Subject: Robot vacuum and mop for our entry range

Hello,

We make parts for small household appliances, and have our own moulding shop and a hand assembly line. Our retail customers want an entry-level robot that vacuums and wet-mops in one pass, for flats with hard floors and low rugs. We plan 50,000 a year. It may cost us 45 euros at the factory door, without dock and remote. It needn't map the home.

It must pass under furniture with 80 mm of free height and fit in a 360 mm circle, soft bristles aside. The limit is 3 kg with an empty tank. We want at least 200 ml of dust and 250 ml of water on board, a driving speed of at least 0.2 m/s, and dirt swept in from at least 40 mm beyond the body. It should cross rug edges and door strips of 4 mm. It mustn't fall down stairs or push furniture about.

Full suction is 1,400 Pa, and the robot may then draw 28 W at most, on carpet. On hard floors at low suction it should run for up to 160 minutes. The battery voltage is 14.4 V, as in our other cordless products.

It has to use our present dock. That supplies 19 V through two sprung contacts that press upward, 87 mm apart, 43 mm in from the robot's front edge and 10 mm above the floor. Dock and remote both send 38 kHz infrared signals.

Users empty the dust, fill the water and change brushes and mop without tools. Hair and wet dust are normal. The top is what people see in the shop, so it should be glossy and stay free of scratches. IEC 60335-2-2 applies.

Please send us a proposal that our line can build.

Regards,
Purchasing, floor care

## Design

**1. What the floor asks of the drive**

I take 2.7 kg empty and 3.05 kg loaded, so 30 N on the floor. With a full tank the pull is 0.02 x 30 N of rolling, 0.6 x 4.2 N under the mop and 0.4 x 1.4 N under the roller: 3.7 N. Carpet may ask about 7 N, an estimate to be tested.

The pack gives 14.4 V x 2.5 Ah x 0.85 = 30.6 Wh. Over 160 minutes that allows 11.5 W, which governs the blower.

**2. Finding the way under an 80 mm sofa**

A laser turret of some 20 mm on a 69 mm body makes 89 mm, and costs too much for a 45 euro machine. So the robot wanders and turns at obstacles:
- Five infrared sensors look out through a dark window. Each also has a 38 kHz receiver for dock and remote.
- Three sensors look down at the front and both flanks, for stairs.
- A half-ring bumper moves 3 mm and works two microswitches. Its two springs (0.30 N/mm each, pressed 3 mm at rest) give 1.8 N, rising to 3.6 N.

**3. Stacking battery, blower and duct in 70 mm**

The pack of four 18650 cells lies flat in the front half, 19 mm high. Above it come the bay's roof (to 33.4 mm above the floor), the blower (34 to 51.5), the duct (to 62.5), and the deck with its top plate (to 69). Button and bezel bring it to 70.3 mm.

The pack could lie at the rear, but its 79 x 67 x 19 mm would take 100 ml from the tank. Water would fall to about 190 ml, below the 250 ml asked for.

**4. One tank, over the mop**

Dust and water share one tank that pulls out to the rear. The dust room is about 113 x 60 x 35.5 mm, 240 ml. The water lies round it: about 57 cm² x 52 mm less the filling scoop, 290 ml. Its weight presses the mop: 1.2 N empty, 4.2 N full. A water tank at the front would load the caster instead.

The mop plate is welded on, so the tank's floor closes its water channels without seals. The price is that dry work needs another bin or a bare plate. Rugs get damp while the mop is on: it needs a lift, unless the buyer lets users take it off first.

**5. Keeping wheels, roller and mop all on the floor**

Rigid wheels would lose their load to roller, mop or caster on an uneven floor. Each wheel therefore sits on a sprung arm. The spring pulls 0.29 N/mm x 40 mm = 11.6 N on a 31.6 mm lever, and the axle is 47 mm from the pivot: 7.8 N, or about 8.5 N with the arm's own weight. The wheel can drop 20 mm and rise 1 mm. A microswitch reports a fully dropped wheel.

A roller fixed to the chassis would suit one floor only. Roller, motor and housing hang from two trunnions 44 mm ahead of the roller. It can sink 1.2 mm and rise 3.5 mm. A rubber bellows joins this moving head to the tank's bay.

**6. Motors for 45 euros**

Wheels, side brushes and roller have brushed motors. All five take the same 10-tooth brass pinion, so one hobbed part serves every geared drive.

| Drive | Reduction | Speed | Rated torque |
|---|---|---|---|
| Wheel | 62 | 79 rpm | 0.22 N m |
| Side brush | 30 | 150 rpm | 0.035 N m |
| Roller | 6 | 1,250 rpm | 0.04 N m |

- **Wheels:** 0.22 N m / 31.5 mm = 7 N each, 14 N together. Grip (0.6 x 17 N = 10 N) runs out first. The 63 mm wheel gives 0.26 m/s.
- **Last wheel gears:** the 0.6 N m peak puts 0.6 / 0.0168 = 36 N on teeth 4.6 mm wide. That is about 37 MPa in the nylon pinion (module 0.7, form factor 0.3). The wheel current is therefore limited to 0.7 A.
- **Roller:** 0.4 x 1.4 N x 18 mm plus bearing drag is 0.013 N m on a hard floor. I estimate 0.035 N m on carpet.

The wheel motor lies in a sleeve that is also the arm's pivot. Its cable turns through 26 degrees, and its socket, 8.3 mm off the axis, shifts by less than 4 mm.

**7. A blower with two working points**

At full power the bought brushless blower takes 12 W for 1,400 Pa at 15,000 rpm. That alone would break the 11.5 W budget. At 9,000 rpm it needs 0.5 + 11.5 x 0.6³ = 3.0 W and gives 1,400 x 0.6² = 500 Pa. I estimate 7.8 W for everything else on a hard floor, so 10.8 W in all and 170 minutes.

**8. Materials and processes at 50,000 a year**

- **Shells, covers, tank:** moulded ABS, with 0.6 degrees of draft on most walls. The tank is clear, so the level shows; its cover is ultrasonically welded.
- **Wheel arms:** 30% glass-filled nylon, for stiffness round bushes and gear pins.
- **Gears:** acetal and nylon alternate along the wheel drive, so that unlike plastics mesh.
- **Axles and caster stem:** cold-headed steel with rolled clip grooves, which wastes almost no material.
- **Dock contacts:** nickel-plated steel, stamped, with tabs folded over inside the chassis.
- **Tyres, blades, bellows:** pressed rubber. **Gaskets:** die-cut foam.
- **Top plate:** a toughened glass disc, 281 x 3 mm. At 460 g it is heavy, but moulded plastic would scratch.

Bought in: glass disc, motors, blower, pump, battery, bearings, bushes, switches, pleated filter, screws.

**9. Leads**

The main board lies over the caster and the front of the battery, between the side-brush motors, with keyed sockets along its edges. Two forks on the battery bay keep leads off the moving head. Spring contacts feed the pump, so the tank has no cable to unplug.

**10. Assembly**

1. Fit dock contacts, drop sensors, main switch and battery socket to the chassis.
2. Screw on the wheel covers; lower in the wheel modules, then housings, switches and springs.
3. Fit the side drives, roller head, throat, blower and caster.
4. Fit the bumper switches, main board and bumper springs; slide in the tank.
5. Close the top shell, carrying its sensors, duct and button board, with eight screws from below.
6. Slide on the bumper and screw on its lower strips.
7. Fit battery, door, roller and guard.
8. Tape down the glass, then add mop and side brushes.

**11. What the user reaches**

- The tank comes out after its latch is pressed; its lid and filters lift out by hand.
- Two finger latches free the roller guard.
- Side brushes snap on, and the mop holds by hook tape.
- The battery is behind two screws.

**12. Check against the brief**

- 80 mm furniture gap: met, 70.3 mm.
- 360 mm circle: met, 330 mm, set by the mop's rear edge.
- 3 kg: met by estimate, 2.7 kg.
- Dust and water: met, about 240 and 290 ml.
- Speed: met, 0.26 m/s at rated load.
- Sweep beyond the body: met, 50 mm, measured diagonally ahead; past the robot's full width it is 19 mm, a miss if the buyer counts there. That would take brushes of 96 mm radius, not 75, and wheels about 20 mm further back, or they would run over the bristles.
- Battery voltage and dock contacts: met, 14.4 V; pads 87 mm apart, 43 mm in, 10 mm up; the charger on the main board takes the 19 V.
- Dock and remote signals: to be tested.
- Work without tools: met.
- Hair and wet dust: to be tested. Roller and side brushes come off for cleaning, and a sponge shields the paper filter; how soon that clogs isn't shown.
- Glossy, scratch-free top: met on the 281 mm of glass; button, bezel and the rim round the glass are plastic and can scratch; whether they need a hard coat is a question for the buyer.
- 1,400 Pa: to be tested. The trade measures suction with the inlet closed; no air flows then, so filters and ducts take nothing from the blower's rating: 1,400 - 0 = 1,400 Pa. Leaks past the tank's seals may, and there is no margin for them, so the blower must be ordered for more; a leak test will show how much. With the inlet open, less reaches the floor.
- 160 minutes: to be tested. 30% more drag would bring it to about 150; the pack would then need cells of 2.7 Ah.
- 28 W on carpet: to be tested; I estimate 27 W, and little over an hour's run. If it takes more, the controller must slow the roller there.
- 4 mm strips: to be tested. With a full tank the caster needs 7.3 N x 1.08 = 7.9 N of push, and grip leaves 6.5 N. It must arrive rolling (0.10 J against 0.03 J of lift), and may stick from a standstill. When it sticks, the controller therefore backs it off over the floor just crossed and takes a new run, whose length the test has to settle. Slipping wheels keep their encoders counting, so it tells by the wheel current, which climbs as the pull goes from 3.7 N to 10 N. Only the roller and side motors report theirs so far; the wheel bridges must too. The guard strip behind the roller hangs only 2.6 mm above the floor, so the head must ride up there too.
- Stairs and furniture: to be tested. There is no brake; gear drag and shorted motors stop the wheels. The bumper's springs absorb only 8 mJ of 100, so the robot must slow when its infrared sensors see furniture. No sensor looks down at the rear, so the robot may only back over floor that it has just crossed.
- IEC 60335-2-2: to be tested. The pack has its own protection board and thermistor, and a 5 A fuse follows it.
- 45 euros: not costed; that needs a priced parts list. Wandering navigation, brushed motors, the shared pinion and the welded tank serve it.

design.py (build123d, millimetres) builds the pieces and their assembly, and ends with product, the parts list, where each made piece names the folder of its shop programs. Its other words: bodies: what moves as one, the first standing still; joins: how the copies of a body hold; joints: a tree, each at 0 in the pose drawn; stops: copies that meet at the end of a range; couples: gears, screws, belts and cables; followers: pushed along until they touch; rolls: how it runs on the floor; springs: their two ends; cables: drawn only; order: each copy with the way it comes from, and how far; show: about six seconds of the product at work; along: threaded on before the wire is fixed; slings: cloth or cord fast to two bodies; limbs: a latch, tab or flap that bends as part of its piece; yearly: how many are made in a year; spec: the ratings, loads, sizes and flows of such a product; drives: what moves each axis; tools: tool points with their payload. Part 1 of 4:

FILE: design.py
"""Round robot vacuum and mop. The front is toward -y, the robot's left toward +x; pieces that span the body have their origin on the floor under its middle."""
import math
from collections import namedtuple
from functools import cache

from build123d import *


SIDES = (1, -1)  # left, right
DRAFT, PIN_DRAFT, SHUT_DRAFT = 0.6, 0.52, 3  # walls, cores, and edges where the halves of a mould shut on each other
PILOT, CLEAR, SINK, BOSS = 1.75, 2.5, 4.7, 4.6  # ST2.2 screw: pilot, clearance, head pocket, boss
BIG_PILOT, BIG_CLEAR, BIG_BOSS = 2.3, 3.3, 6  # ST2.9 screw
FILLED_PILOT, SWITCH_PILOT = 1.9, 1.6  # ST2.2 in glass-filled nylon; 2 mm screw in ABS
PRESS = 0.08  # on bearings and bushes, each of which is also trapped between shoulders
LEAD_IN = 0.4  # chamfer on the mouth of a seat

# Body
BODY_R, TOP_Z, SHOULDER_Z, RIM_Z = 160, 69, 64.5, 20
REAR_R, SHOULDER_R, FRONT_R, REAR_FROM_Y = 157, 155.8, 145.5, -1.5
BELLY_Z, FLOOR, FLAT_R, BELLY_SLOPE = 9, 2.8, 132, 0.32
FLOOR_Z = BELLY_Z + FLOOR
RAMP_Y, RAMP_R, RAMP_SLOPE = 40, 147, 0.13  # the shallow cone under the nose
GLASS_R, GLASS_T, GLASS_RIM_R, DECK_Z = 140.3, 3, 143.7, 63.8
GLASS_Z = TOP_Z - GLASS_T
GLASS_TAPE, GLASS_TAPE_R, GLASS_TAPE_ANGLES = (120, 12), 118, range(45, 360, 90)
LEDGE_R, LEDGE_Z, LIP_Z = 150, 61, 62.8  # under the bumper's flange
TOWERS = [(s * x, y) for x, y in ((53, -97.5), (87.5, -21), (144, 2), (116, 78)) for s in SIDES]
TOWER_Z, TOWER_D, TOWER_BORE = 54, 10.6, 7.2
WHEEL_ROOF = 1  # of deck between each tyre and the glass
VENT_ANGLES, VENT_W, VENT_Z = range(106, 131, 3), 5, 38  # exhaust slots in both rear flanks
BUTTON_Y, BUTTON_D, BEZEL_D, BEZEL_HOLE, BUTTON_TRAVEL = -102, 22, 31, 27, 0.25
BUTTON_BOARD_Z, BUTTON_SCREW_X, BUTTON_PLAY = 55.6, 16, 0.3

# Bumper
BUMPER_R, BUMPER_TOP_R, BUMPER_LIP_R, BUMPER_LOW, BUMPER_END_Y, BUMPER_TRAVEL = 158.5, 157, 147, 19.8, -5, 3
WINDOW_Z, WINDOW_T, WINDOW_ANGLE = (32, 53.5), 2, 86
BAND_Z, BAND_ANGLE = (23, 30), 82
STRIP_R = FRONT_R + BUMPER_TRAVEL  # a knock ends with the strips on the rim of the chassis
STRIP_T, STRIP_GAP, STRIP_SCREW_R, STRIP_SCREW_ANGLES, STRIP_HOLE = 3, 0.7, 154.3, (8, 33, 56, 79), 7
STRIP_BEAD = (1, 0.5)  # along the inner edge
PEG, PEG_SIZE, TAB_Z = (150.3, -17.5), (3, 6), 22.4  # the strip's peg runs in a slot of the chassis
BUMPER_SWAY = 1.8  # a knock from the side moves it so far, and the slot's flank turns that into travel of the struck end
NOSE_RIB_X = (12, 40, 70, 105)  # they carry a load from above to the ledge of the top shell
FRONT_TAB_X = (43, 57)
BUMPER_SPRING_X, BUMPER_SPRING_Z, BUMPER_SPRING_Y = 29, 28, (-151, -135)
BUMPER_SWITCH, BUMPER_PAD_X = (44, -133, 25.5), 52.4
EYE_ANGLES, EYE_R, EYE_Z = (0, 21, -21, 55, -55), 139, 44  # obstacle sensors
EYE_BOARD, EYE_SPAN, HOOD_L = (26, 9, 1), 14, 10.5  # span: from emitter to detector
DROP_PLACES, DROP_SIZE, DROP_Z = ((0, 145.4), (70.5, 147.5), (-70.5, 147.5)), (24.8, 8.6), 14.4  # angle from the front, radius
DROP_BOARD, DROP_BOARD_Z, DROP_PANE, DROP_SPAN = (22, 6, 1), 19.4, 1.3, 6.4
SWITCH_SIZE, SWITCH_HOLES, SWITCH_TAGS = (12.8, 6.5, 5.8), (6.5, 1.75), 5.08  # lever microswitch of the D2F pattern
LEAF_ROOT, LEAF_TIP, LEAF_PRESSED, LEAF_SWING = (-5.2, -4.15), (13, -8), -3.55, 15  # it switches as the tip passes -5 +- 1.5
LEAF_SET = 2.8  # degrees by which the bumper holds its levers in at rest: they switch in the middle of its travel

# Drive wheels; points in the arm are (y, z)
WHEEL_X, WHEEL_D, WHEEL_W, HUB_D, TREAD_BLOCKS, TREAD_DEPTH = 106.1, 63, 17, 51, 28, 2
AXLE, PIVOT, DROP_ANGLE = (0, WHEEL_D / 2), (-47, 27), 25
ARM_X, ARM_SPLIT, ARM_W, ARM_R, GEAR_WALL = 115.6, 9.8, 16, 20, 1.8
WHEEL_RISE = 1  # left to the upper stop: the wheels run on their springs, and the rest of the weight lies on caster and mop
SLEEVE_D, SLEEVE_L, SADDLE_X, SADDLE_T = 28, 29.5, (86.5, 112.6), 2.4
ARM_SCREWS = ((-23.5, 47.9), (-35.3, 19), (16, 17.3))
LEVER_W, LEVER_T, LEVER_LEAN = 6, 3.8, 15
SPRING_X, SPRING_Z, SPRING_POST_Y, SPRING_PEG_D, SPRING_PEG_END = 125, 58.6, 19, 4.6, 128.6
HOUSING_ROOF, HOUSING_TOP = AXLE[1] + ARM_R + WHEEL_RISE, 54.4
HOUSING_SCREWS, HOUSING_EAR, HOUSING_SPIGOT = ((92, -68), (139.5, -14), (124, 29)), 3, 0.8
WELL = [(96.3, -36, 3), (114.8, -36), (114.8, -44.6, 2), (132.5, -44.6, 2), (132.5, 21.8, 1), (116.8, 21.8), (116.8, 36.5, 3), (96.3, 36.5, 3)]
COVER = [(67, -70.5, 7), (120, -70.5, 6), (128.3, -58.5), (139.8, -31), (139.8, -25, 2), (67, -25, 14)]
COVER_DIMPLE = (126.8, -53.5)
COVER_SCREWS, COVER_Z = ((120.5, -63.5), (91.5, -30.6), (136.2, -30), (75, -65)), 14.4
AXLE_D, AXLE_HEX, AXLE_HEAD, AXLE_HEAD_T, BUSH = 5, 4, 7, 2.6, (5, 8, 4)
CLIP_GROOVE, CLIP_ROOM = (3.2, 0.65), 18  # for a DIN 6799 3.2 clip, which goes on from the side
AXLE_BOSS = (-5.6, 8.7)  # from the arm's inner face

# Gears: module, teeth of the pinion, teeth of the wheel; teeth and pins are greased
PINION_TEETH, PINION_MODULE, PINION_L, PINION_AT, SHIFT, BACKLASH = 10, 0.5, 5, 2, 0.3, 0.05
WHEEL_STAGES = ((PINION_MODULE, PINION_TEETH, 42), (0.6, 13, 48), (0.7, 12, 48))
SIDE_STAGES = ((PINION_MODULE, PINION_TEETH, 60), (0.5, 10, 50))
ROLLER_STAGES = ((PINION_MODULE, PINION_TEETH, 60), (0.8, 28, 28))
WHEEL_PLANES = ((2.1, 4.9), (5.2, 8.8), (9.1, 13.7))  # from the motor's face
GATE_ROOM = 0.3  # more room under the first gear, for its gate mark
SIDE_PLANES = ((3.7, 6.5), (6.8, 10.8))
ROLLER_PLANES = ((2.1, 4.9), (5.2, 8.7))
SECOND_GEAR_ANGLE, PIN_D, PIN_SEAT, PIN_BORE = 184, 2, 1.98, 2.1
KNURL = 0.06  # the motors are ordered with a straight knurl, so much over the shaft, which bites into the reamed pinion
FAST_PIN, FAST_PIN_BOSS = (3, 10), 0.8  # under the cluster gear of the roller
Motor = namedtuple("Motor", "d length nose shaft screw_r screw")
WHEEL_MOTOR = Motor(24.4, 30.8, 6.4, 2, 8.5, 3)  # 370 can
SIDE_MOTOR = Motor(32, 19.5, 6.2, 2, 8.5, 2.5)  # 500 can
ROLLER_MOTOR = Motor(27.7, 38, 10, 2, 8, 2.5)  # 385 can, ordered with the 2 mm shaft
TAG_L, MOTOR_SCREW_L, MOTOR_TAP = 2.5, 5, 4.2  # the screws carry a locking patch
ENCODER_D, ENCODER_T, ENCODER_SOCKET, MAGNET, MAGNET_AT = 23.5, 1.2, 8.3, (WHEEL_MOTOR.shaft - 0.02, 12, 2.5), 3

# Side brushes
BRUSH, BRUSH_R, BRUSH_HUB_D, BRUSH_ARM_R, BRUSH_Z, BRUSH_POSE = (102.5, -88), 75, 22, 19.5, (6.5, 12), (10, 33)
TUFT_LINE = ((BRUSH_ARM_R, 8.4), (45, 2.9), (BRUSH_R, 0.6))  # radius and height of the bristles' middle
DISH_R, DISH_Z, BRUSH_RING_D = (21, 31), 12.6, 29
SIDE_LINE, SIDE_CASE_Z, SIDE_MOTOR_Z, SIDE_EARS = 32, 20.3, 33.1, (-19, 52.5)
SIDE_BUSH, SIDE_SQUARE, NECK_L, BRUSH_BARB, SPIGOT_D, SPIGOT_Z = (6, 8, 6), 4, 1.3, 0.24, 11.4, 13

# Caster and charging pads
CASTER_Y, CASTER_WELL_D, CASTER_CUP_D, CASTER_TRAIL, CASTER_D, CASTER_W, CASTER_POSE = -117, 45, 43, 8, 25, 22, 180
CASTER_HUB_D = 14.6
CASTER_TOP, CASTER_ROOF, CASTER_BOSS_Z, STEM_D = 28, 31, 38.5, 4  # the stem is greased
PAD, PAD_SIZE, PAD_Z, PAD_T, PAD_TAB, PAD_SEAT_Z = (43.5, -117), (21, 17), 10.4, 0.4, 5, 15
PAD_TAB_X = PAD_SIZE[0] / 2 + 1
HATCH, HATCH_SIZE, HATCH_ANGLE = (68, -118), (14, 12), 30

# Battery and main switch
DOOR = [(-64.5, -81, 3), (-44.5, -94.2, 4), (29.5, -94.2, 4), (29.5, -12, 4), (-64.5, -12, 4)]
DOOR_SCREWS, DOOR_T, DOOR_TABS = ((-44.5, -87.5), (16, -87.5)), 2, (-38, -18)
BATTERY, BATTERY_SIZE, BATTERY_ROOF = (-14.5, -49), (79, 67, 19), 31.4  # four sleeved cells, with the protection board along one side
BATTERY_PLUG, SOCKET_SIZE, PLUG_Z = (-59, -50), (6, 13), 23  # beside the pack, in reach of the door
MAIN_SWITCH, MAIN_SWITCH_Z = (-108.5, 49.5), 13.8

# Main roller; points in its drive are (y, z)
ROLLER, ROLLER_X, ROLLER_R, CORE_D, CORE_L, ROLLER_ROWS, ROLLER_TWIST = (32, 18), -2, 18, 19, 137, 3, 70
CAP_D, CAP_T, ROLLER_HEX, ROW_LEAD = 28, 2.5, 6, 42  # each row of tufts runs so many degrees ahead of a blade
BLADE_R = 17.7  # the head lies on its tufts with its own weight, and sinks until the blades wipe too
TUFTS, TUFT_FIRST, TUFT_PITCH, TUFT_HOLE = 15, 2.6, 4.4, 2.2  # in each half of a row
STUDS, STUD_D, ROOT_L, HOLE_L = (6, 24, 42, 60), 1.8, 1.9, 3.2  # the blades' studs, from the middle
GUARD_X, GUARD_Y, GUARD_Z, MOUTH = 83, (9, 65), 5.4, (-76, 70, 15, 48)
GUARD_SCREWS, GUARD_SCREW_Y, GUARD_STRIP_Z, GUARD_LATCH_X = (-63, -22.5, 22.5, 63), 60, 2.6, 47
GUARD_NOTCH, GUARD_BARB, GUARD_RELIEF_Z, RAIL_T = (-53, 11), 0.9, 8, 0.8
GUARD_SLOT_X, GUARD_SLOT_Y, GUARD_TAB_X = (28, 58), 62.2, (38, 46)  # two sprung latches lie in slots of the rear edge
GUARD_BEAM, GUARD_BEAM_ROOM, GUARD_HOOK_X = 1.6, 2, (49, 57)
LIP_SEAT = (52.6, 56)  # where the strip pinches the rubber lip
DRIVE_X, DRIVE_W, DRIVE_LINE = -83.2, 10.8, 140
DRIVE_EARS = ((43.5, 33.5), (-9.5, 29))
HEAD_PIVOT, TRUNNION_D, TRUNNION_X, FLANGE_T = (-12, 14.5), 4, (70.5, 76.5), 2  # the head trails from two trunnions
HEAD_SINK, HEAD_LIFT = 1.5, 4.5  # degrees: the roller presses 1.2 mm into a hard floor, and rides 3.5 mm up on rugs and sills
PIVOT_SCREW, STOP_SCREW = (72.3, HEAD_PIVOT[0] - 4), (89, 58)  # their washers keep the trunnions in, and end the lift
BLOCK_X, BLOCK_SIZE = (70.5, 78), 14  # bearing block
BEARING_SEAT, BEARING_W = 3.8, 5  # the drive's bearing, from the motor's face
THROAT_X, THROAT_Z, THROAT_FACE, THROAT_END = 22, (27, 41), 54, 68.45
BOOT_RIM, BOOT_FOLD, BOOT_WALL, PLATE_X, PLATE_Z = (57, 25), 5, 0.9, 29, 20.5  # the bellows between the head and the tank's bay
GASKET_W, GASKET_T = 2.5, 2.5  # soft open-cell PU foam (10 kPa when squeezed by a quarter), like the tank's seals

# Blower and duct
BLOWER, BLOWER_R, BLOWER_Z, BLOWER_EAR_R, BLOWER_EARS, BLOWER_EYE = (30, -18), 32, (34, 51.5), 39, (20, 160, 310), 32
GROMMET, GROMMET_H, GROMMET_SQUEEZE, GROMMET_WASHER = (4.5, 7, 10), 6, 0.3, (2.7, 8, 0.8)
DUCT_W, DUCT_Z, DUCT_SCREW_X, DUCT_SCREW_Y = 48, (52.5, 61), 28.5, 32

# Tank
BAY_X, BAY_Y, BAY_Z, BAY_WALL = 100.3, 68.3, 60.7, 2.1
TANK_X, TANK_Y, TANK_R, TANK_Z, TANK_TOP, TANK_WALL = 100, 70, 155.6, (7.2, 60.9), 62.5, 1.8
BIN_X, BIN_Y, FILTER_Z, OUTLET_Z, FRAME_GAP = 57, 132.5, 44.5, 55, 1.5
SEAL_W, FRAME_WALL = 2, 1.4  # foam strips, squeezed to the frame gap
HANDLE_T, HANDLE_BAR, HANDLE_GRIP, HANDLE_FLATS, LUG_W = 2.4, (121.5, 128.5), 5.4, 1.6, 8  # the bail of the filter frame
LID_TAB = (-50, -20, 10)  # from, to, and how far it stands out from the tank
PUMP, PUMP_Z, PUMP_NOZZLES, WATER_HOLE, DRIP_X = (-89, 82), (14, 44), 3.5, (-89, 97), (-75, -25, 25, 75)
FILL, FILL_D, CONTACT_X, CONTACT_Z, CONTACT_D = (77, 84), 14, 2.5, 55.5, 2.5
FLAP_L, SCOOP, SCOOP_DEPTH = 14, (16, 26), 7  # the flap of the plug ends over a scoop for a fingertip
LATCH_W, LATCH_Y, LATCH_Z, LATCH_SEAT_Z, LATCH_TRAVEL, CATCH_Y = 24, (141.8, 152.6), 38, 27, 3, 147.4
LATCH_SILL = 33  # low enough for the fingertip that presses the latch home

# Mop
MOP_X, MOP_Y, MOP_NOTCH, MOP_T, MOP_PLATE_Z, MOP_BEVEL = 141, (52, 84, 165), (85, 66), 3, 4, 1.7
MOP_TAPE, TAPE_PLACES, TAPE_T = (36, 12.5), ((115, 66), (50, 76), (45, 135)), 0.5  # four of the six hold the leading edge, between the drip holes

# Main board
BOARD = [(-34, -126), (34, -126), (46, -114), (46, -88), (70, -88), (70, -56), (-27, -56), (-27, -46), (-55, -46), (-55, -56), (-70, -56), (-70, -88), (-46, -88), (-46, -114)]
BOARD_Z, BOARD_T, BOARD_SCREWS = 43, 1.6, [(s * x, y) for x, y in ((28, -101), (63, -61)) for s in SIDES]
SOCKET_FRONT, SOCKET_REAR = -122, -60.8
SOCKETS = {  # x, y, turn; JST VH (10 A, lying) for the supply, upright XH, PH and SH for the rest; only leads of one kind share a size
    "main switch": (-49, -59.5, 180), "battery": (-35.5, -59.5, 180), "roller": (-19, SOCKET_REAR, 0), "pump": (-7, SOCKET_REAR, 0), "button": (4, SOCKET_REAR, 0), "blower": (20, SOCKET_REAR, 0),
    **{f"obstacle {k + 1}": (x, SOCKET_FRONT, 180) for k, x in enumerate((-29, -19.5, -10, 7, 16.5))}, "front drop": (-1.5, SOCKET_FRONT, 180), "pads": (27.5, SOCKET_FRONT + 0.7, 0),
    **{f"{hand} {use}": (s * x, y, turn) for hand, s in zip(("left", "right"), SIDES) for use, x, y, turn in (("bumper", 42.3, -109, -90 * s), ("drop", 42.3, -97, -90 * s), ("wheel", 65.3, -76.5, 90), ("brush", 54, -83.3, 0))},
}
LEAD_FORKS = ((SOCKETS["main switch"][0], 6.4, 57), (-24, 3, 54))  # on the battery bay, to keep the leads off the head: x, width and foot of the slot
LEAD_FORK_Y, DROP_FORK, RIM_RUN = -20, (80, -74), 36.5
BUTTON_BOARD, BOARD_HOLE = (42, 24), 2.7


def polar(centre, r, angle):
    return centre[0] + r * math.cos(math.radians(angle)), centre[1] + r * math.sin(math.radians(angle))


def bearing_of(a, b):
    return math.degrees(math.atan2(b[1] - a[1], b[0] - a[0]))


def on_rim(r, angle):
    """A point so many degrees from the front, toward the left."""
    return polar((0, 0), r, angle - 90)


def centres(stage):
    return stage[0] * (stage[1] + stage[2]) / 2


def tip_r(stage):
    return stage[0] * (stage[2] / 2 + 1 - SHIFT)


def bumper_r(z):
    return BUMPER_R + (BUMPER_TOP_R - BUMPER_R) * (z - BUMPER_LOW) / (SHOULDER_Z - BUMPER_LOW)


def both(points):
    return [(s * x, y) for s in SIDES for x, y in points]


SECOND_GEAR = polar(AXLE, centres(WHEEL_STAGES[2]), SECOND_GEAR_ANGLE)
GEAR_SPAN = math.dist(PIVOT, SECOND_GEAR)
FIRST_GEAR_ANGLE = bearing_of(PIVOT, SECOND_GEAR) + math.degrees(math.acos((GEAR_SPAN**2 + centres(WHEEL_STAGES[0]) ** 2 - centres(WHEEL_STAGES[1]) ** 2) / (2 * GEAR_SPAN * centres(WHEEL_STAGES[0]))))
FIRST_GEAR = polar(PIVOT, centres(WHEEL_STAGES[0]), FIRST_GEAR_ANGLE)
WHEEL_SHAFTS = (PIVOT, FIRST_GEAR, SECOND_GEAR, AXLE)
WHEEL_MOTOR_SCREWS = [polar(PIVOT, WHEEL_MOTOR.screw_r, FIRST_GEAR_ANGLE + a) for a in (90, -90)]
LEVER_L, LEVER_DOWN = (SPRING_Z - PIVOT[1]) / math.cos(math.radians(LEVER_LEAN)), DROP_ANGLE - LEVER_LEAN
SPRING_PEG = polar(PIVOT, LEVER_L, 90 + LEVER_LEAN)
LEVER_STOP_Y = PIVOT[0] + (HOUSING_TOP - PIVOT[1]) * math.tan(math.radians(LEVER_DOWN)) + LEVER_W / 2 / math.cos(math.radians(LEVER_DOWN))
DROP_SWITCH = (ARM_X + LEVER_T / 2 - LEAF_TIP[0], polar(PIVOT, LEVER_L, 90 - LEVER_DOWN)[0] + LEVER_W / 2 - LEAF_PRESSED, HOUSING_TOP)  # pressed in the last 2 degrees of the drop
BUMPER_PAD_Y = BUMPER_SWITCH[1] + LEAF_PRESSED - BUMPER_TRAVEL  # presses the lever home at the end of the travel
RISE_ANGLE = round(math.degrees(math.asin((AXLE[1] + WHEEL_RISE - PIVOT[1]) / math.dist(PIVOT, AXLE))) - bearing_of(PIVOT, AXLE), 2)
WELL_CENTRE = (AXLE[0], AXLE[1] + WHEEL_RISE)
FLANGE_Z = FLOOR_Z + FLANGE_T
STOP_LUG = (STOP_SCREW[1], FLANGE_Z)
HEAD_SEATS = [(*at, z) for screw, z in ((PIVOT_SCREW, HEAD_PIVOT[1] + TRUNNION_D / 2 + 0.1), (STOP_SCREW, polar(HEAD_PIVOT, math.dist(HEAD_PIVOT, STOP_LUG), bearing_of(HEAD_PIVOT, STOP_LUG) + HEAD_LIFT)[1])) for at in both([screw])]
HANDLE_PIVOT = ((TANK_Y + TANK_WALL + BIN_Y) / 2, OUTLET_Z + HANDLE_T / 2)
ELEMENT_INSET = 2 * FRAME_GAP + FRAME_WALL + 0.05
POST_TOP = BLOWER_Z[0] + GROMMET_H - 2 * GROMMET_SQUEEZE
HUB_SEAT = (WHEEL_X - 5.4 - ARM_X, AXLE_BOSS[0] - 0.4)  # along the axle, from the arm's inner face
AXLE_TOP = WHEEL_PLANES[2][1]
SIDE_GEAR_U = centres(SIDE_STAGES[1])
SIDE_MOTOR_U = SIDE_GEAR_U + centres(SIDE_STAGES[0])
SIDE_SHAFTS = ((SIDE_MOTOR_U, 0), (SIDE_GEAR_U, 0), (0, 0))
SIDE_MOTOR_SCREWS = [(SIDE_MOTOR_U, s * SIDE_MOTOR.screw_r) for s in SIDES]
SIDE_BUSH_Z = SIDE_CASE_Z + GEAR_WALL + 0.1 - SIDE_BUSH[2]
SIDE_SCREWS = [polar(BRUSH, u, 180 + SIDE_LINE) for u in SIDE_EARS]
ROLLER_GEAR = polar(ROLLER, centres(ROLLER_STAGES[1]), DRIVE_LINE)
ROLLER_PINION = polar(ROLLER_GEAR, centres(ROLLER_STAGES[0]), DRIVE_LINE)
ROLLER_SHAFTS = (ROLLER_PINION, ROLLER_GEAR, ROLLER)
ROLLER_MOTOR_SCREWS = [polar(ROLLER_PINION, ROLLER_MOTOR.screw_r, DRIVE_LINE + a) for a in (90, -90)]
DRIVE_SCREWS = [polar(ROLLER_GEAR, 21.8, a) for a in (35, 205)] + [polar(ROLLER_PINION, 16.8, 125)]
BLOWER_SCREWS = [polar(BLOWER, BLOWER_EAR_R, a) for a in BLOWER_EARS]
DUCT_SCREWS = [(BLOWER[0] + s * DUCT_SCREW_X, DUCT_SCREW_Y) for s in SIDES]
STRIP_SCREWS = [on_rim(STRIP_SCREW_R, a) for a in STRIP_SCREW_ANGLES]
ARM_PLANE = Plane.YZ.offset(ARM_X)
DRIVE_PLANE = Plane.YZ.offset(DRIVE_X)
FRONT = Plane.XZ  # heights on it run toward -y


# Sketches


def rect(x0, x1, y0, y1, r=0):
    with BuildSketch() as sk, Locations(((x0 + x1) / 2, (y0 + y1) / 2)):
        RectangleRounded(abs(x1 - x0), abs(y1 - y0), r) if r else Rectangle(abs(x1 - x0), abs(y1 - y0))
    return sk.sketch


def slab(at, w, h, r=0, angle=0):
    return Pos(at[0], at[1]) * Rot(0, 0, angle) * rect(-w / 2, w / 2, -h / 2, h / 2, r)


def discs(points, d):
    with BuildSketch() as sk, Locations(*[p[:2] for p in points]):
        Circle(d / 2)
    return sk.sketch


def disc(d, at=(0, 0)):
    return discs([at], d)


def hexagon(flats):
    with BuildSketch() as sk:
        RegularPolygon(flats / 2, 6, major_radius=False)
    return sk.sketch


def outline(points):
    """A polygon; a third number rounds that corner."""
    turn = sum(a[0] * b[1] - a[1] * b[0] for a, b in zip(points, [*points[1:], points[0]]))
    with BuildSketch() as sk:
        Polygon(*[p[:2] for p in (points if turn > 0 else points[::-1])], align=None)
        for x, y, r in (p for p in points if len(p) > 2):
            fillet(sk.vertices().sort_by_distance((x, y, 0))[0], r)
    return sk.sketch


def hull(*circles):
    """Tangents round circles (x, y, r), listed anticlockwise."""
    pairs = list(zip(circles, [*circles[1:], circles[0]]))
    out = [bearing_of(a, b) - math.degrees(math.acos((a[2] - b[2]) / math.dist(a[:2], b[:2]))) for a, b in pairs]
    with BuildSketch() as sk:
        with BuildLine():
            for k, (a, b) in enumerate(pairs):
                ThreePointArc(*[polar(a, a[2], out[k - 1] + f * ((out[k] - out[k - 1]) % 360)) for f in (0, 0.5, 1)])
                Line(polar(a, a[2], out[k]), polar(b, b[2], out[k]))
        make_face()
    return sk.sketch


def grown(sketch, by):
    with BuildSketch() as sk:
        add(sketch)
        offset(amount=by, kind=Kind.INTERSECTION)
    return sk.sketch


def paired(sketch):
    """A left-hand sketch and its mirror image."""
    return [sketch, Rot(0, 180, 0) * sketch]


def teeth(module, count, shift):
    """Involute teeth of 20 degrees, the first on +x."""
    pitch, pressure = module * count / 2, math.radians(20)
    base, root, tip = pitch * math.cos(pressure), pitch - module * (1.25 - shift), pitch + module * (1 + shift)
    involute = lambda a: math.tan(a) - a
    thick = module * (math.pi / 2 + 2 * shift * math.tan(pressure)) - BACKLASH
    half = lambda r: math.degrees(thick / (2 * pitch) + involute(pressure) - involute(math.acos(min(base / r, 1))))
    start = max(base, root)
    radii = (start, 0.6 * start + 0.4 * tip, tip)
    edges = []
    for k in range(count):
        mid, step = 360 * k / count, 360 / count
        for way in SIDES:
            edges.append(Edge.make_three_point_arc(*[polar((0, 0), r, mid + way * half(r)) for r in radii]))
            if root < base:
                edges.append(Edge.make_line(*[polar((0, 0), r, mid + way * half(base)) for r in (root, base)]))
        edges.append(Edge.make_three_point_arc(*[polar((0, 0), tip, mid + a) for a in (-half(tip), 0, half(tip))]))
        edges.append(Edge.make_three_point_arc(*[polar((0, 0), root, mid + a) for a in (half(start), step / 2, step - half(start))]))
    return Face(Wire(edges))


def pinion_teeth(stage):
    return teeth(stage[0], stage[1], SHIFT * (stage[1] < stage[2]))


def wheel_teeth(stage):
    return teeth(stage[0], stage[2], -SHIFT * (stage[1] < stage[2]))


# Features


def prisms(sketches, z0, z1, draft=DRAFT, on=Plane.XY):
    """Each face extruded from height z0, where it has its size, to z1, narrowing by the draft."""
    way, solids = on.z_dir * math.copysign(1, z1 - z0), []
    for sketch in sketches if isinstance(sketches, list) else [sketches]:
        for face in sketch.faces():
            solid = Solid.extrude(on.offset(z0) * face, way * abs(z1 - z0))
            walls = [f for f in solid.faces() if abs(f.normal_at().dot(way)) < 0.5]
            solids.append(solid.draft(walls, Plane(on.offset(z0).origin, z_dir=way), draft) if draft else solid)
    return solids


def pad(sketches, z0, z1, draft=DRAFT, on=Plane.XY):
    add(prisms(sketches, z0, z1, draft, on))


def pocket(sketches, z0, z1, draft=DRAFT, on=Plane.XY):
    add(prisms(sketches, z0, z1, draft, on), mode=Mode.SUBTRACT)


def holes(points, d, z0, z1, on=Plane.XY):
    pocket(discs(points, d), z0, z1, 0, on)


def cored(points, d, z0, z1, on=Plane.XY):
    """Deep holes, narrowing from their mouth at z0."""
    pocket(discs(points, d), z0, z1, PIN_DRAFT, on)


def lead_in(points, d, z, way, on=Plane.XY):
    """Chamfers the mouths of holes that run from height z that way."""
    cone = Solid.make_cone(d / 2 + LEAD_IN, d / 2 - 0.1, LEAD_IN + 0.1)
    add([on.location * Pos(*at[:2], z) * Rot(90 - 90 * way, 0, 0) * cone for at in points], mode=Mode.SUBTRACT)


def trim(solids):
    add(solids, mode=Mode.INTERSECT)


def turned(points, at=(0, 0), start=0, arc=360):
    """A profile of (radius, height) revolved about an upright axis."""
    return Pos(at[0], at[1]) * Rot(0, 0, start) * Solid.revolve(Plane.XZ * outline(points).face(), arc, Axis.Z)


def mirrored(part):
    with BuildPart() as right:
        add(part)
        mirror(about=Plane.YZ, mode=Mode.REPLACE)
    return right.part


# Body


@cache
def belly(lift=0):
    """All that lies above the underside: flat in the middle, conical toward the rim, dished round the side brushes."""
    z = BELLY_Z + lift
    with BuildPart() as body:
        add(turned([(0, z), (FLAT_R, z), (FLAT_R + 40, z + 40 * BELLY_SLOPE), (FLAT_R + 40, 80), (0, 80)], start=90))
        trim(turned([(0, z - 1), (RAMP_R - 1 / RAMP_SLOPE, z - 1), (RAMP_R + 70, z + 70 * RAMP_SLOPE), (RAMP_R + 70, 81), (0, 81)], (0, RAMP_Y), 90))
        rise = (DISH_Z - BELLY_Z) / (DISH_R[1] - DISH_R[0])
        add([turned([(0, z - 1), (DISH_R[1] + 1 / rise, z - 1), (DISH_R[0], DISH_Z + lift), (0, DISH_Z + lift)], at, -90) for at in both([BRUSH])], mode=Mode.SUBTRACT)
    return body.part


def chassis_plan(inset=0):
    step = [(170, REAR_FROM_Y + 6.1 + inset), (140, REAR_FROM_Y - 7.4 + inset), (-140, REAR_FROM_Y - 7.4 + inset), (-170, REAR_FROM_Y + 6.1 + inset)]
    rear = disc(2 * (REAR_R - inset)) & outline([*step, (-170, 170), (170, 170)])
    return Rot(0, 0, 90) * disc(2 * (FRONT_R - inset)) + rear + discs(both([BRUSH]), BRUSH_RING_D - 2 * inset)


def drop_seats(grow):
    return [slab(on_rim(r, a), DROP_SIZE[0] + 2 * grow, DROP_SIZE[1] + 2 * grow, 1 + grow, a) for a, r in DROP_PLACES]


def switch_holes(at):
    """For its screw, and for a peg."""
    return [(at[0] + s * SWITCH_HOLES[0] / 2, at[1] + SWITCH_HOLES[1]) for s in SIDES]


def battery_room(grow=0):
    """The pack's bay, with a side pocket for its plug."""
    w, d, r = BATTERY_SIZE[0] / 2 + 0.5 + grow, BATTERY_SIZE[1] / 2 + 0.5 + grow, 0.5 + grow
    (x, y), side, front = BATTERY, BATTERY_PLUG[0] - 4 - grow, BATTERY_PLUG[1] - SOCKET_SIZE[1] / 2 - 2.5 - grow
    return outline([(x - w, y - d, r), (x + w, y - d, r), (x + w, y + d, r), (side, y + d, r), (side, front, r), (x - w, front)])


def door_slots():
    return prisms([rect(x - 5.6, x + 5.6, -18, -11.6) for x in DOOR_TABS], BELLY_Z, FLOOR_Z + 2.8)


def skirt_r(z):
    return REAR_R + (SHOULDER_R - REAR_R) * (z - RIM_Z) / (SHOULDER_Z - RIM_Z)


def tank_opening(inset=0):
    return prisms(rect(inset - BAY_X - 5, BAY_X + 5 - inset, BAY_Y - 4, 175), RIM_Z - 1, LIP_Z, SHUT_DRAFT)[0]


def exhaust_slots():
    return prisms([slab(on_rim(REAR_R, s * a), VENT_W, 10, 0, s * a) for a in VENT_ANGLES for s in SIDES], RIM_Z - 1, VENT_Z, SHUT_DRAFT)


def behind(y):
    """All that lies behind the gap between bumper and rear skirt, which leans back from y at the rim."""
    return prisms(rect(-250, 250, y, 200), RIM_Z - 1.2, 120, SHUT_DRAFT)[0]

def make_chassis():
    wall, caster = 2.4, (0, CASTER_Y)
    with BuildPart() as chassis:
        pad(chassis_plan(), RIM_Z, BELLY_Z - 1)
        add((belly(FLOOR) & prisms(chassis_plan(wall), RIM_Z + 1, BELLY_Z)[0]).solids(), mode=Mode.SUBTRACT)
        # Shelves behind the door, the covers, the pads and the switch
        pad(grown(outline(DOOR), wall), BELLY_Z, BELLY_Z + DOOR_T + wall)
        pad(paired(grown(outline(COVER), 2)), BELLY_Z, COVER_Z + 2.2)
        pad([slab(at, 33, 28, 6) for at in both([PAD])], BELLY_Z, PAD_SEAT_Z)
        pad(slab(MAIN_SWITCH, 28.6, 23.5, 4), BELLY_Z, MAIN_SWITCH_Z + 2)
        # Battery bay, caster well, wheel wells and the bay for the tank
        pad(battery_room(wall), BELLY_Z, BATTERY_ROOF + 2)
        pad(disc(CASTER_WELL_D + 2 * wall, caster), BELLY_Z, CASTER_ROOF + 2.2)
        pad(disc(9, caster), CASTER_ROOF, CASTER_BOSS_Z)
        pad(paired(grown(outline(WELL), 2.2) & rect(90, 140, -28, 45)), BELLY_Z, PIVOT[1])
        pad(paired(rect(84, 118, -64, -61.6)), COVER_Z, PIVOT[1])
        bay = prisms(rect(-BAY_X - 3, BAY_X + 3, BAY_Y - BAY_WALL, 170), BELLY_Z, BAY_Z, PIN_DRAFT)[0]
        add((bay & turned([(0, 0), (REAR_R - 0.7, 0), (REAR_R - 0.2, RIM_Z), (SHOULDER_R - 0.2, SHOULDER_Z), (0, SHOULDER_Z)], start=-90)).solids())
        add((tank_opening(0.3) & turned([(REAR_R - 2.3, RIM_Z), (REAR_R - 0.2, RIM_Z), (skirt_r(TOWER_Z) - 0.25, TOWER_Z), (REAR_R - 1.95, TOWER_Z)], start=40, arc=100)).solids())  # closes up to the skirt
        # Screw towers and bosses
        pad(discs(TOWERS, TOWER_D), BELLY_Z, TOWER_Z)
        pad(discs(TOWERS[4:6], TOWER_D - 1.2), TOWER_Z, TOWER_Z + 1.6)  # a cup and a groove locate the top shell
        pocket([disc(BIG_BOSS + 0.15, TOWERS[4]), slab(TOWERS[5], 12, BIG_BOSS + 0.15)], TOWER_Z, TOWER_Z + 2, -12)
        pad(discs(both(HOUSING_SCREWS), BIG_BOSS + 0.4), FLOOR_Z, PIVOT[1] + HOUSING_SPIGOT)
        pad(discs(both(COVER_SCREWS), BOSS + 0.2), COVER_Z, COVER_Z + 6.5)
        pad(discs(DOOR_SCREWS, 9.4), BELLY_Z, 15.2)
        pad(discs(DOOR_SCREWS, BOSS + 0.2), 15, 20.5)
        pad(discs(both(SIDE_SCREWS), BOSS + 0.4), BELLY_Z, SIDE_MOTOR_Z - 2 * GEAR_WALL)
        pad(discs(both([STOP_SCREW]), BOSS + 0.2), BELLY_Z, HEAD_SEATS[2][2])
        pad(paired(rect(PIVOT_SCREW[0] - 2.6, TRUNNION_X[1] - 0.3, PIVOT_SCREW[1] - 2.5, HEAD_PIVOT[0] + 4, 1)), BELLY_Z, HEAD_SEATS[0][2])
        for s in SIDES:
            pocket(Rot(0, 0, 180) * arch((-HEAD_PIVOT[0], -HEAD_PIVOT[1]), TRUNNION_D / 2 + 0.1, -RIM_Z), s * (PIVOT_SCREW[0] - 2.7), s * TRUNNION_X[1], 0, Plane.YZ)
        pocket(paired(rect(TRUNNION_X[1] - 0.2, 84, HEAD_PIVOT[0] - 3.6, HEAD_PIVOT[0] + 4)), FLOOR_Z, FLOOR_Z - 0.6, 0)
        sunk = Pos(0, *HEAD_PIVOT) * Rot(-HEAD_SINK, 0, 0) * Pos(0, *HEAD_PIVOT).inverse()
        bed = rect(-GUARD_X - 1, STOP_SCREW[0] - 2.6, GUARD_Y[0] - 3.8, GUARD_Y[1] + 0.8) + paired(rect(TRUNNION_X[1] - 0.1, GUARD_X + 0.9, HEAD_PIVOT[0] + 3, GUARD_Y[0]) + rect(GUARD_X, STOP_SCREW[0] - 2.6, STOP_LUG[0] - 6.5, STOP_LUG[0] + 0.5))
        add([sunk * room for room in prisms(bed, FLOOR_Z, FLOOR_Z + 2.2, -2)], mode=Mode.SUBTRACT)  # the head's lower stop
        for x, wide, z in LEAD_FORKS:
            pad(slab((x, LEAD_FORK_Y), wide + 4.4, 2.2), BATTERY_ROOF + 1, LEDGE_Z)
            pocket(slab((x, LEAD_FORK_Y), wide, 4), z, LEDGE_Z, -DRAFT)
        pad(paired(slab(DROP_FORK, 2.2, 5.6)), BELLY_Z, RIM_RUN + 3)
        pocket(paired(slab(DROP_FORK, 4, 1.2)), RIM_RUN - 0.7, RIM_RUN + 3, 0)
        pad(discs(BOARD_SCREWS, BOSS + 0.6), BELLY_Z, BOARD_Z)
        pad(discs(BLOWER_SCREWS, BOSS + 0.6), BELLY_Z, POST_TOP)
        pad([slab(at, GROMMET[2], 1.8, 0, a) for at in BLOWER_SCREWS for a in (45, 135)], BELLY_Z, BLOWER_Z[0])
        # Seats of the bumper's springs and switches
        x, y = BUMPER_SPRING_X, BUMPER_SPRING_Y[1]
        pad(paired(rect(x - 5.4, x + 5.4, y - 4, y + 2.2)), BELLY_Z, BUMPER_SPRING_Z + 4)
        pocket(paired(rect(x - 3.4, x + 3.4, y - 6, y)), BUMPER_SPRING_Z + 4.5, BUMPER_SPRING_Z - 3.1)
        pocket(paired(rect(x - 3.3, x + 3.3, y - 4.2, y - 0.1)), BUMPER_SPRING_Z - 3, 17)
        screw, peg = switch_holes(BUMPER_SWITCH)
        pad(paired(hull((*screw, 2.3), (*peg, 1.6))), BELLY_Z, BUMPER_SWITCH[2])
        pad(discs(both([peg]), 1.9), BUMPER_SWITCH[2], BUMPER_SWITCH[2] + 3, 0)
        trim(belly())
        pad(drop_seats(1.3), RIM_Z, DROP_Z - 0.4)
        inside, slot = disc(2 * FRONT_R - 4.4), (PEG[1] - PEG_SIZE[1] / 2, PEG[1] + PEG_SIZE[1] / 2 + BUMPER_TRAVEL + 0.3)
        ledge = (disc(2 * STRIP_R) - inside) & rect(15, FRONT_TAB_X[1], -160, -100)
        pad(paired(rect(138, 153, slot[0] - 3.2, slot[1] + 2, 1) - inside) + paired(ledge + rect(*FRONT_TAB_X, -141.5, -137, 1)), RIM_Z, TAB_Z, 0)
        flank = PEG[0] - PEG_SIZE[0] / 2 - 0.05, slot[0] + 0.8
        pocket(paired(outline([(flank[0], slot[0]), (156, slot[0]), (156, slot[1]), (flank[0] - BUMPER_SWAY, slot[1]), (flank[0] - BUMPER_SWAY, flank[1] + BUMPER_TRAVEL), flank])), RIM_Z, TAB_Z, 0)
        # Recesses in the underside
        pocket(grown(outline(DOOR), 0.3), BELLY_Z, BELLY_Z + DOOR_T, 0)
        pocket(discs(DOOR_SCREWS, 7.6), BELLY_Z + 1, 13, 0)
        pocket(battery_room(), BELLY_Z + 1, BATTERY_ROOF)
        add(door_slots(), mode=Mode.SUBTRACT)
        pocket([rect(x - 5.5, x + 5.5, -13, -7) for x in DOOR_TABS], FLOOR_Z, FLOOR_Z + 2, 0)
        pocket(slab(BATTERY_PLUG, SOCKET_SIZE[0] + 0.2, SOCKET_SIZE[1] + 0.2), BATTERY_ROOF, BATTERY_ROOF + 2, 0)
        pocket(paired(grown(outline(COVER), 0.3)), BELLY_Z - 1, COVER_Z)
        pocket(disc(CASTER_WELL_D + 0.2, caster), BELLY_Z - 1, CASTER_ROOF)
        pocket([slab(at, 29, 24, 5) - slab(at, PAD_SIZE[0] - 2, PAD_SIZE[1] - 1, 2) for at in both([PAD])], BELLY_Z - 1, PAD_SEAT_Z - 2.2)
        pad([slab(at, PAD_SIZE[0] - 2.2, PAD_SIZE[1] - 1.2, 2) for at in both([PAD])], PAD_SEAT_Z - 2, PAD_Z, 0)
        pocket([slab(at, PAD_SIZE[0], PAD_SIZE[1], 2) for at in both([PAD])], BELLY_Z - 1, PAD_Z, 0)
        pocket([slab(at, 11, 11, 2) for at in both([PAD])], PAD_SEAT_Z, PAD_Z + 2.2, 0)
        pocket([slab((x + s * PAD_TAB_X, y), 1.1, PAD_TAB + 0.5) for x, y in both([PAD]) for s in SIDES], PAD_Z, PAD_SEAT_Z, 0)
        pad([slab((x, y - PAD_SIZE[1] / 2 - 1.1), PAD_SIZE[0] - 5, 1.8) for x, y in both([PAD])], PAD_SEAT_Z - 2, PAD_Z + 0.3, 0)  # leads the dock's contact onto the pad
        pocket([disc(BRUSH_RING_D - 2.6, at) - disc(BRUSH_RING_D - 4.6, at) for at in both([BRUSH])], DISH_Z - 1, DISH_Z + 0.6, 0)
        hatch = slab(HATCH, *HATCH_SIZE, 0.5, HATCH_ANGLE) - slab(polar(HATCH, 4.5, 90 + HATCH_ANGLE), 6, 4, 0, HATCH_ANGLE)
        add([s for sk in paired(hatch) for s in (prisms(sk, BELLY_Z, 18, 0)[0] - belly(1)).solids()], mode=Mode.SUBTRACT)
        pocket(slab(MAIN_SWITCH, 25.5, 19.5, 2.5), BELLY_Z, MAIN_SWITCH_Z)
        add(turned([(1.8, BELLY_Z), (5, BELLY_Z), (3.5, BELLY_Z + 0.7), (1.7, BELLY_Z + 0.9)]), mode=Mode.SUBTRACT)  # dimple round the gate
        pocket(discs(TOWERS, TOWER_BORE), BELLY_Z - 1, TOWER_Z - 2)
        pocket(slab((GUARD_NOTCH[0], GUARD_Y[0]), GUARD_NOTCH[1], 5, 1), BELLY_Z, BELLY_Z + 1, 0)
        # Openings
        pocket(paired(outline(WELL)), BELLY_Z - 0.5, PIVOT[1] + 1, -DRAFT)
        pocket(paired(outline([(77.5, -61.2), (117.6, -61.2), (117.6, -57), (130.3, -57), (132.2, -51), (132.2, -33.6), (77.5, -33.6)])), COVER_Z, COVER_Z + 3, 0)
        pocket(rect(-GUARD_X - 0.6, GUARD_X + 0.6, GUARD_Y[0] - 0.25, GUARD_Y[1] + 1, 1) + rect(DRIVE_X - DRIVE_W - 0.3, -80, ROLLER[0] - 14, ROLLER[0] + 14), BELLY_Z, FLOOR_Z, 0)
        pocket(rect(-BAY_X, BAY_X, BAY_Y, 175), RIM_Z, BAY_Z + 1, -PIN_DRAFT)
        pocket(rect(-BAY_X, BAY_X, BAY_Y, 175), RIM_Z, BELLY_Z - 1, -PIN_DRAFT)
        pocket(rect(-PLATE_X - 0.05, PLATE_X + 0.05, 64, 69.5), PLATE_Z, BAY_Z + 1, -DRAFT)
        pocket(slab((BLOWER[0], BAY_Y), DUCT_W + 0.6, 8), DUCT_Z[0], BAY_Z + 1, -DRAFT)
        pocket(slab((PUMP[0], BAY_Y), 10.1, 8), CONTACT_Z - 2.5, BAY_Z + 1, -DRAFT)
        pocket(drop_seats(0.02), DROP_Z - 2, CASTER_ROOF + 3, -DRAFT)
        pocket(slab(MAIN_SWITCH, 19.2, 12.9), MAIN_SWITCH_Z, MAIN_SWITCH_Z + 2, 0)  # panel cut-out of a 21 x 15 rocker switch
        holes(both([BRUSH]), SPIGOT_D + 0.4, BELLY_Z, RIM_Z)
        cored([caster], STEM_D + 0.26, CASTER_ROOF, CASTER_BOSS_Z)
        holes(TOWERS, BIG_CLEAR, TOWER_Z - 2, TOWER_Z)
        cored(both(HOUSING_SCREWS), BIG_PILOT, PIVOT[1] + HOUSING_SPIGOT, PIVOT[1] - 9)
        cored(BLOWER_SCREWS, PILOT, POST_TOP, POST_TOP - 8)
        cored(both([screw]), SWITCH_PILOT, BUMPER_SWITCH[2], BUMPER_SWITCH[2] - 6)
        cored(both(COVER_SCREWS), PILOT, COVER_Z, COVER_Z + 6.5)
        cored(DOOR_SCREWS, PILOT, 13, 20.5)
        cored(both(SIDE_SCREWS), PILOT, SIDE_MOTOR_Z - 2 * GEAR_WALL, 20)
        for x, y, z in HEAD_SEATS:
            cored([(x, y)], PILOT, z, z - 6.3)
        cored(BOARD_SCREWS, PILOT, BOARD_Z, BOARD_Z - 9)
    return chassis.part


def make_top_shell():
    seat = [(0, DECK_Z), (0, GLASS_Z), (GLASS_R + 1, GLASS_Z), (GLASS_R + 1.1, TOP_Z), (GLASS_RIM_R, TOP_Z, 0.6)]
    front = [*seat, (GLASS_RIM_R + 0.2, LIP_Z), (LEDGE_R, LIP_Z), (LEDGE_R + 0.1, LEDGE_Z), (GLASS_RIM_R - 2, LEDGE_Z), (GLASS_RIM_R - 2.1, DECK_Z)]
    skirt = [(GLASS_RIM_R - 0.5, TOP_Z - 0.7), (BUMPER_LIP_R - 1, TOP_Z - 0.7), (SHOULDER_R, SHOULDER_Z, 1.5), (REAR_R, RIM_Z), (REAR_R - 2.4, RIM_Z), (SHOULDER_R - 2.3, LIP_Z), (BUMPER_LIP_R - 2, GLASS_Z),
             (GLASS_RIM_R + 0.5, GLASS_Z), (GLASS_RIM_R + 0.3, LEDGE_Z), (GLASS_RIM_R - 0.5, LEDGE_Z)]
    with BuildPart() as shell:
        add(turned(front, start=90))
        pocket((disc(2 * LEDGE_R + 4) - disc(2 * GLASS_RIM_R + 0.5)) & rect(-170, 170, REAR_FROM_Y, 170), LEDGE_Z - 1, LIP_Z + 0.1, 0)
        add((turned(skirt, start=-90) & behind(REAR_FROM_Y - 0.2)).solids())
        # Opening, guides and catch for the tank, and the exhaust slots
        add([tank_opening(), *exhaust_slots()], mode=Mode.SUBTRACT)
        pad(paired(rect(TANK_X - 1.5, TANK_X, BAY_Y + 2, 100)), DECK_Z, LIP_Z, 0)
        pad(rect(-12, 12, CATCH_Y + 0.02, CATCH_Y + 2.3), GLASS_Z, LIP_Z)
        pocket(rect(-9, 9, CATCH_Y - 5, CATCH_Y + 0.02), LIP_Z - 1, GLASS_Z - 0.3, 0)
        # Ribs, bosses and the forks of the obstacle sensors
        pad([rect(-60, -58.6, -118, 58), rect(64, 65.4, -118, 58), rect(-110, 110, -76, -74.6)], DECK_Z, DECK_Z - 2.5, 0)
        pad(disc(BLOWER_EYE + 7, BLOWER) - disc(BLOWER_EYE + 4.2, BLOWER), DECK_Z, TANK_TOP, 0)  # holds the duct down on the blower's gasket
        pad(discs(TOWERS, BIG_BOSS + 0.2), GLASS_Z, TOWER_Z)
        cored(TOWERS, BIG_PILOT, TOWER_Z, DECK_Z)
        screws = both([(BUTTON_SCREW_X, BUTTON_Y)])
        pad(discs(screws, BOSS + 0.2), DECK_Z, BUTTON_BOARD_Z + BOARD_T)
        cored(screws, PILOT, BUTTON_BOARD_Z + BOARD_T, DECK_Z)
        pad(discs(DUCT_SCREWS, BOSS + 0.2), DECK_Z, DUCT_Z[0] + 1.6)
        cored(DUCT_SCREWS, PILOT, DUCT_Z[0] + 1.6, DECK_Z - 1)
        pad([Rot(0, 0, a) * slab((s * (EYE_BOARD[0] / 2 - 1), -EYE_R + 0.2), 2, 6.6) for a in EYE_ANGLES for s in SIDES], DECK_Z, EYE_Z - 3.5)
        pocket([Rot(0, 0, a) * slab((0, -EYE_R + 0.5), EYE_BOARD[0] + 4, EYE_BOARD[2] + 0.2) for a in EYE_ANGLES], EYE_Z - 4, EYE_Z + EYE_BOARD[1] / 2)
        pocket(paired(slab((WHEEL_X, 0), WHEEL_W + 3, 30, 2)), DECK_Z, GLASS_Z - WHEEL_ROOF, 0)
        pad(paired(rect(93, 120.3, -23.6, 23.6) - rect(94.2, 119.1, -22.4, 22.4)), DECK_Z, DECK_Z - 1.6, 0)  # laps over the wheel housing, against dirt
        pocket([slab(on_rim(GLASS_TAPE_R, a), GLASS_TAPE[0] + 1, GLASS_TAPE[1] + 1, 1, a) for a in GLASS_TAPE_ANGLES], GLASS_Z, GLASS_Z - TAPE_T + 0.1, 0)
        holes([(0, BUTTON_Y)], BUTTON_D + 0.5, DECK_Z, GLASS_Z)
    return shell.part


def make_top_plate():
    with BuildPart() as plate:
        Cylinder(GLASS_R, GLASS_T, align=(Align.CENTER, Align.CENTER, Align.MIN))
        chamfer(plate.edges().sort_by(Axis.Z)[-1], 0.4)
        holes([(0, BUTTON_Y)], BEZEL_HOLE + 1, 0, GLASS_T)
    return plate.part


def make_bezel():
    bore, r = BUTTON_D / 2 + 0.25, BEZEL_D / 2
    with BuildPart() as bezel:
        add(turned([(bore, -GLASS_T), (BEZEL_HOLE / 2 - 0.1, -GLASS_T), (BEZEL_HOLE / 2, 0), (r, 0), (r - 0.1, 0.6), (r - 1.8, 1.2, 1), (bore + 0.1, 1.2)]))
    return bezel.part


def make_button():
    r, high = BUTTON_D / 2, TOP_Z + 1.3 + BUTTON_PLAY - DECK_Z
    with BuildPart() as button:
        add(turned([(r - 1.3, -1.1), (r + 1.5, -1.1), (r + 1.5, 0), (r, 0), (r - 0.1, high - 0.3, 0.8), (0, high), (0, high - 1.6), (r - 1.5, high - 1.8)]))
        pad(disc(2), high - 1, BUTTON_BOARD_Z + BOARD_T + 4.3 + BUTTON_PLAY - DECK_Z)  # stem
    return button.part


def make_door():
    with BuildPart() as door:
        pad(outline(DOOR), BELLY_Z, BELLY_Z + DOOR_T, 0)
        pocket(rect(-61.5, 26.5, -71, -15, 2), BELLY_Z, BELLY_Z + 0.4, 0)  # label recess
        pad(discs(DOOR_SCREWS, 7.2), BELLY_Z + DOOR_T, 13, 0)
        holes(DOOR_SCREWS, SINK + 0.6, BELLY_Z, 11.4)
        holes(DOOR_SCREWS, CLEAR, BELLY_Z, 13)
        edge, foot = DOOR[3][1], BELLY_Z + DOOR_T
        tab = outline([(edge - 2, foot), (edge, foot), (edge, FLOOR_Z + 0.1), (edge + 2.2, FLOOR_Z + 0.1), (edge + 2.2, FLOOR_Z + 1.5), (edge - 0.9, FLOOR_Z + 1.5)])
        for x in DOOR_TABS:
            pad(tab, x - 5, x + 5, 0, Plane.YZ)  # rear tabs
    return door.part


def make_charging_pad(folded=True):
    """A plate with two tabs, which go up through the chassis and are folded over inside."""
    x, t, top, bend, tip = PAD_TAB_X + PAD_T / 2, PAD_T, PAD_SEAT_Z - PAD_Z, PAD_T, 2
    turn = math.pi / 2 * (bend + t / 2)
    end = [(x, top + t, bend + t), (x - t - bend - tip, top + t), (x - t - bend - tip, top), (x - t, top, bend)] if folded else [(x, top - bend + turn + tip), (x - t, top - bend + turn + tip)]
    tab = outline([(x - 2.5, -t), (x, -t, bend + t), *end, (x - t, 0, bend), (x - 2.5, 0)])
    with BuildPart() as contact:
        pad(slab((0, 0), *PAD_SIZE, 2.5), -t, 0, 0)
        pad(paired(tab), -PAD_TAB / 2, PAD_TAB / 2, 0, FRONT)
    return contact.part


def make_switch_boot():
    with BuildPart() as boot:
        pad(slab((0, 0), 25.8, 19.8, 2.6), 0, 1, 0)
        pad(slab((0, 0), 23.2, 17.2, 1.6), 1, 6.4, 3)
        pocket(slab((0, 0), 20.6, 14.6, 0.6), 0, 5.3, 3)  # stretched over the switch's frame
    return boot.part


def make_drop_housing():
    high = DROP_BOARD_Z - DROP_Z
    with BuildPart() as housing:
        pad(slab((0, 0), *DROP_SIZE, 1), RIM_Z - DROP_Z, 0)
        pad(slab((0, 0), DROP_SIZE[0] + 2.6, DROP_SIZE[1], 1), RIM_Z - DROP_Z, RIM_Z - DROP_Z + 1.4, 0)
        pocket(slab((0, 0), DROP_BOARD[0] + 0.4, DROP_BOARD[1] + 0.3), high, high + 3, 0)
        pocket(slab((0, 0), DROP_BOARD[0] - 1.2, DROP_BOARD[1]), high, DROP_PANE)
        pocket(slab((0, 0), 1, DROP_SIZE[1] + 1), 0, 0.3, 0)
    return housing.part


def make_sensor_baffle():  # keeps the window's reflection from the detector
    with BuildPart() as baffle:
        pad(slab((0, 0), 3, DROP_BOARD[1]), 0, 4, 0)
    return baffle.part


def make_sensor_hood():
    """Three tubes that reach toward the window: its reflection misses the detector, and the receiver between them sees one sector only."""
    with BuildPart() as hood:
        pad(slab((0, 0), EYE_BOARD[0] - 4.6, EYE_BOARD[1] + 1, 1), 0, HOOD_L)
        pocket([slab((s * EYE_SPAN / 2, 0), 3.8, 6.4, 0.8) for s in SIDES], 0, HOOD_L, 2)
        pocket(slab((0, 0), 8, 7.6, 0.6), 0, HOOD_L)
    return hood.part


# Bumper


def make_bumper():
    low, high = WINDOW_Z
    inner = lambda z, depth: (bumper_r(z) - depth, z)
    section = [(BUMPER_R, BUMPER_LOW), (BUMPER_TOP_R, SHOULDER_Z, 2), (BUMPER_LIP_R, TOP_Z - 0.8), (BUMPER_LIP_R, TOP_Z - 2.8), inner(SHOULDER_Z - 1.4, 2),
               inner(high + 3, 2), inner(high + 0.8, 3.8), inner(low - 0.8, 3.8), inner(low - 3, 2), inner(BUMPER_LOW, 2)]
    with BuildPart() as bumper:
        add(turned(section, start=180, arc=180))
        # Screw bosses, the lugs that ride on the chassis, spring pegs and switch pads
        with BuildPart(mode=Mode.PRIVATE) as inside:
            for x, y in both(STRIP_SCREWS):
                add((prisms(hull((x, y, 2.3), (x, y - 30, 2.7)), BUMPER_LOW, BUMPER_LOW + 8, 0)[0] & prisms(rect(x - 9, x + 9, BUMPER_LOW - 2, BUMPER_LOW + 6), -y - 3, 35 - y, -DRAFT, FRONT)[0]).solids())
            pad(paired(rect(149, 158, TAB_Z + 0.2, TAB_Z + 1.9)), -PEG[1] - 1, 52, -DRAFT, FRONT)
            pad(paired(rect(FRONT_TAB_X[0] + 4, FRONT_TAB_X[1], TAB_Z + 0.2, TAB_Z + 1.9)), 140.3, 152, -DRAFT, FRONT)
            springs = both([(BUMPER_SPRING_X, BUMPER_SPRING_Z)])
            pad(discs(springs, 7), -BUMPER_SPRING_Y[0], 158, -DRAFT, FRONT)
            pad(discs(springs, 4.4), -BUMPER_SPRING_Y[0], -BUMPER_SPRING_Y[0] - 4, 3, FRONT)
            pad(paired(slab((BUMPER_PAD_X, BUMPER_SWITCH[2] + 2.9), 2, 4)), -BUMPER_PAD_Y, 152, -DRAFT, FRONT)
            trim(turned([(0, BUMPER_LOW), inner(BUMPER_LOW, 1), inner(low, 1), (0, low)], start=90))
        add(inside.part)
        under_flange = turned([(BUMPER_LIP_R + 0.5, LIP_Z - 1), inner(LIP_Z - 1, 1), inner(SHOULDER_Z - 0.8, 1), (BUMPER_LIP_R + 0.5, TOP_Z - 2)], start=90)
        add([(rib & under_flange).solid() for rib in prisms(paired(Sketch([rect(x - 0.6, x + 0.6, LIP_Z + 0.2, TOP_Z).face() for x in NOSE_RIB_X])), 100, 160, 0, FRONT)])
        add(behind(BUMPER_END_Y), mode=Mode.SUBTRACT)
        recess = [inner(low - 0.4, -1), inner(low + 0.4, WINDOW_T), inner(high - 0.4, WINDOW_T), inner(high + 0.4, -1)]
        add(turned(recess, start=-90 - WINDOW_ANGLE - 0.1, arc=2 * WINDOW_ANGLE + 0.2), mode=Mode.SUBTRACT)
        pocket([rect(on_rim(155, a - 5)[0], on_rim(155, a + 5)[0], EYE_Z - 6, EYE_Z + 6, 2) for a in EYE_ANGLES], 60, 165, 0, FRONT)  # behind the window
        holes(both(STRIP_SCREWS), PILOT, BUMPER_LOW, BUMPER_LOW + STRIP_HOLE)
        pad(disc(5, (0, sum(BAND_Z) / 2)), BUMPER_TOP_R, BUMPER_R, on=FRONT)  # flat for the gate, under the band
    return bumper.part


def make_window():
    low, high = WINDOW_Z
    section = [(bumper_r(z) - depth, z) for z, depth in ((low, 0), (high, 0), (high - 0.55, WINDOW_T), (low + 0.55, WINDOW_T))]
    with BuildPart() as window:
        add(turned(section, start=-90 - WINDOW_ANGLE, arc=2 * WINDOW_ANGLE))
    return window.part


def make_band():
    low, high = BAND_Z
    with BuildPart() as band:
        add(turned([(bumper_r(low), low), (BODY_R, low), (BODY_R - 0.2, high - 0.8, 0.5), (bumper_r(high), high)], start=-90 - BAND_ANGLE, arc=2 * BAND_ANGLE))
    return band.part


def strip_notches(grow=0):
    """They clear the drop sensors and the brush over the bumper's travel and sway."""
    moves = [Pos(x, y) for x, y in ((0, 0), (0, -BUMPER_TRAVEL), (BUMPER_SWAY, -BUMPER_TRAVEL))]
    (front, side), ring = drop_seats(1.6 + grow)[:2], disc(BRUSH_RING_D + 0.8 + 2 * grow, BRUSH)
    return [moves[2] * front, moves[1] * front, (side + moves[1] * side + moves[2] * side) & disc(2 * (BUMPER_R + grow) - 4.8), *[move * ring for move in moves]]
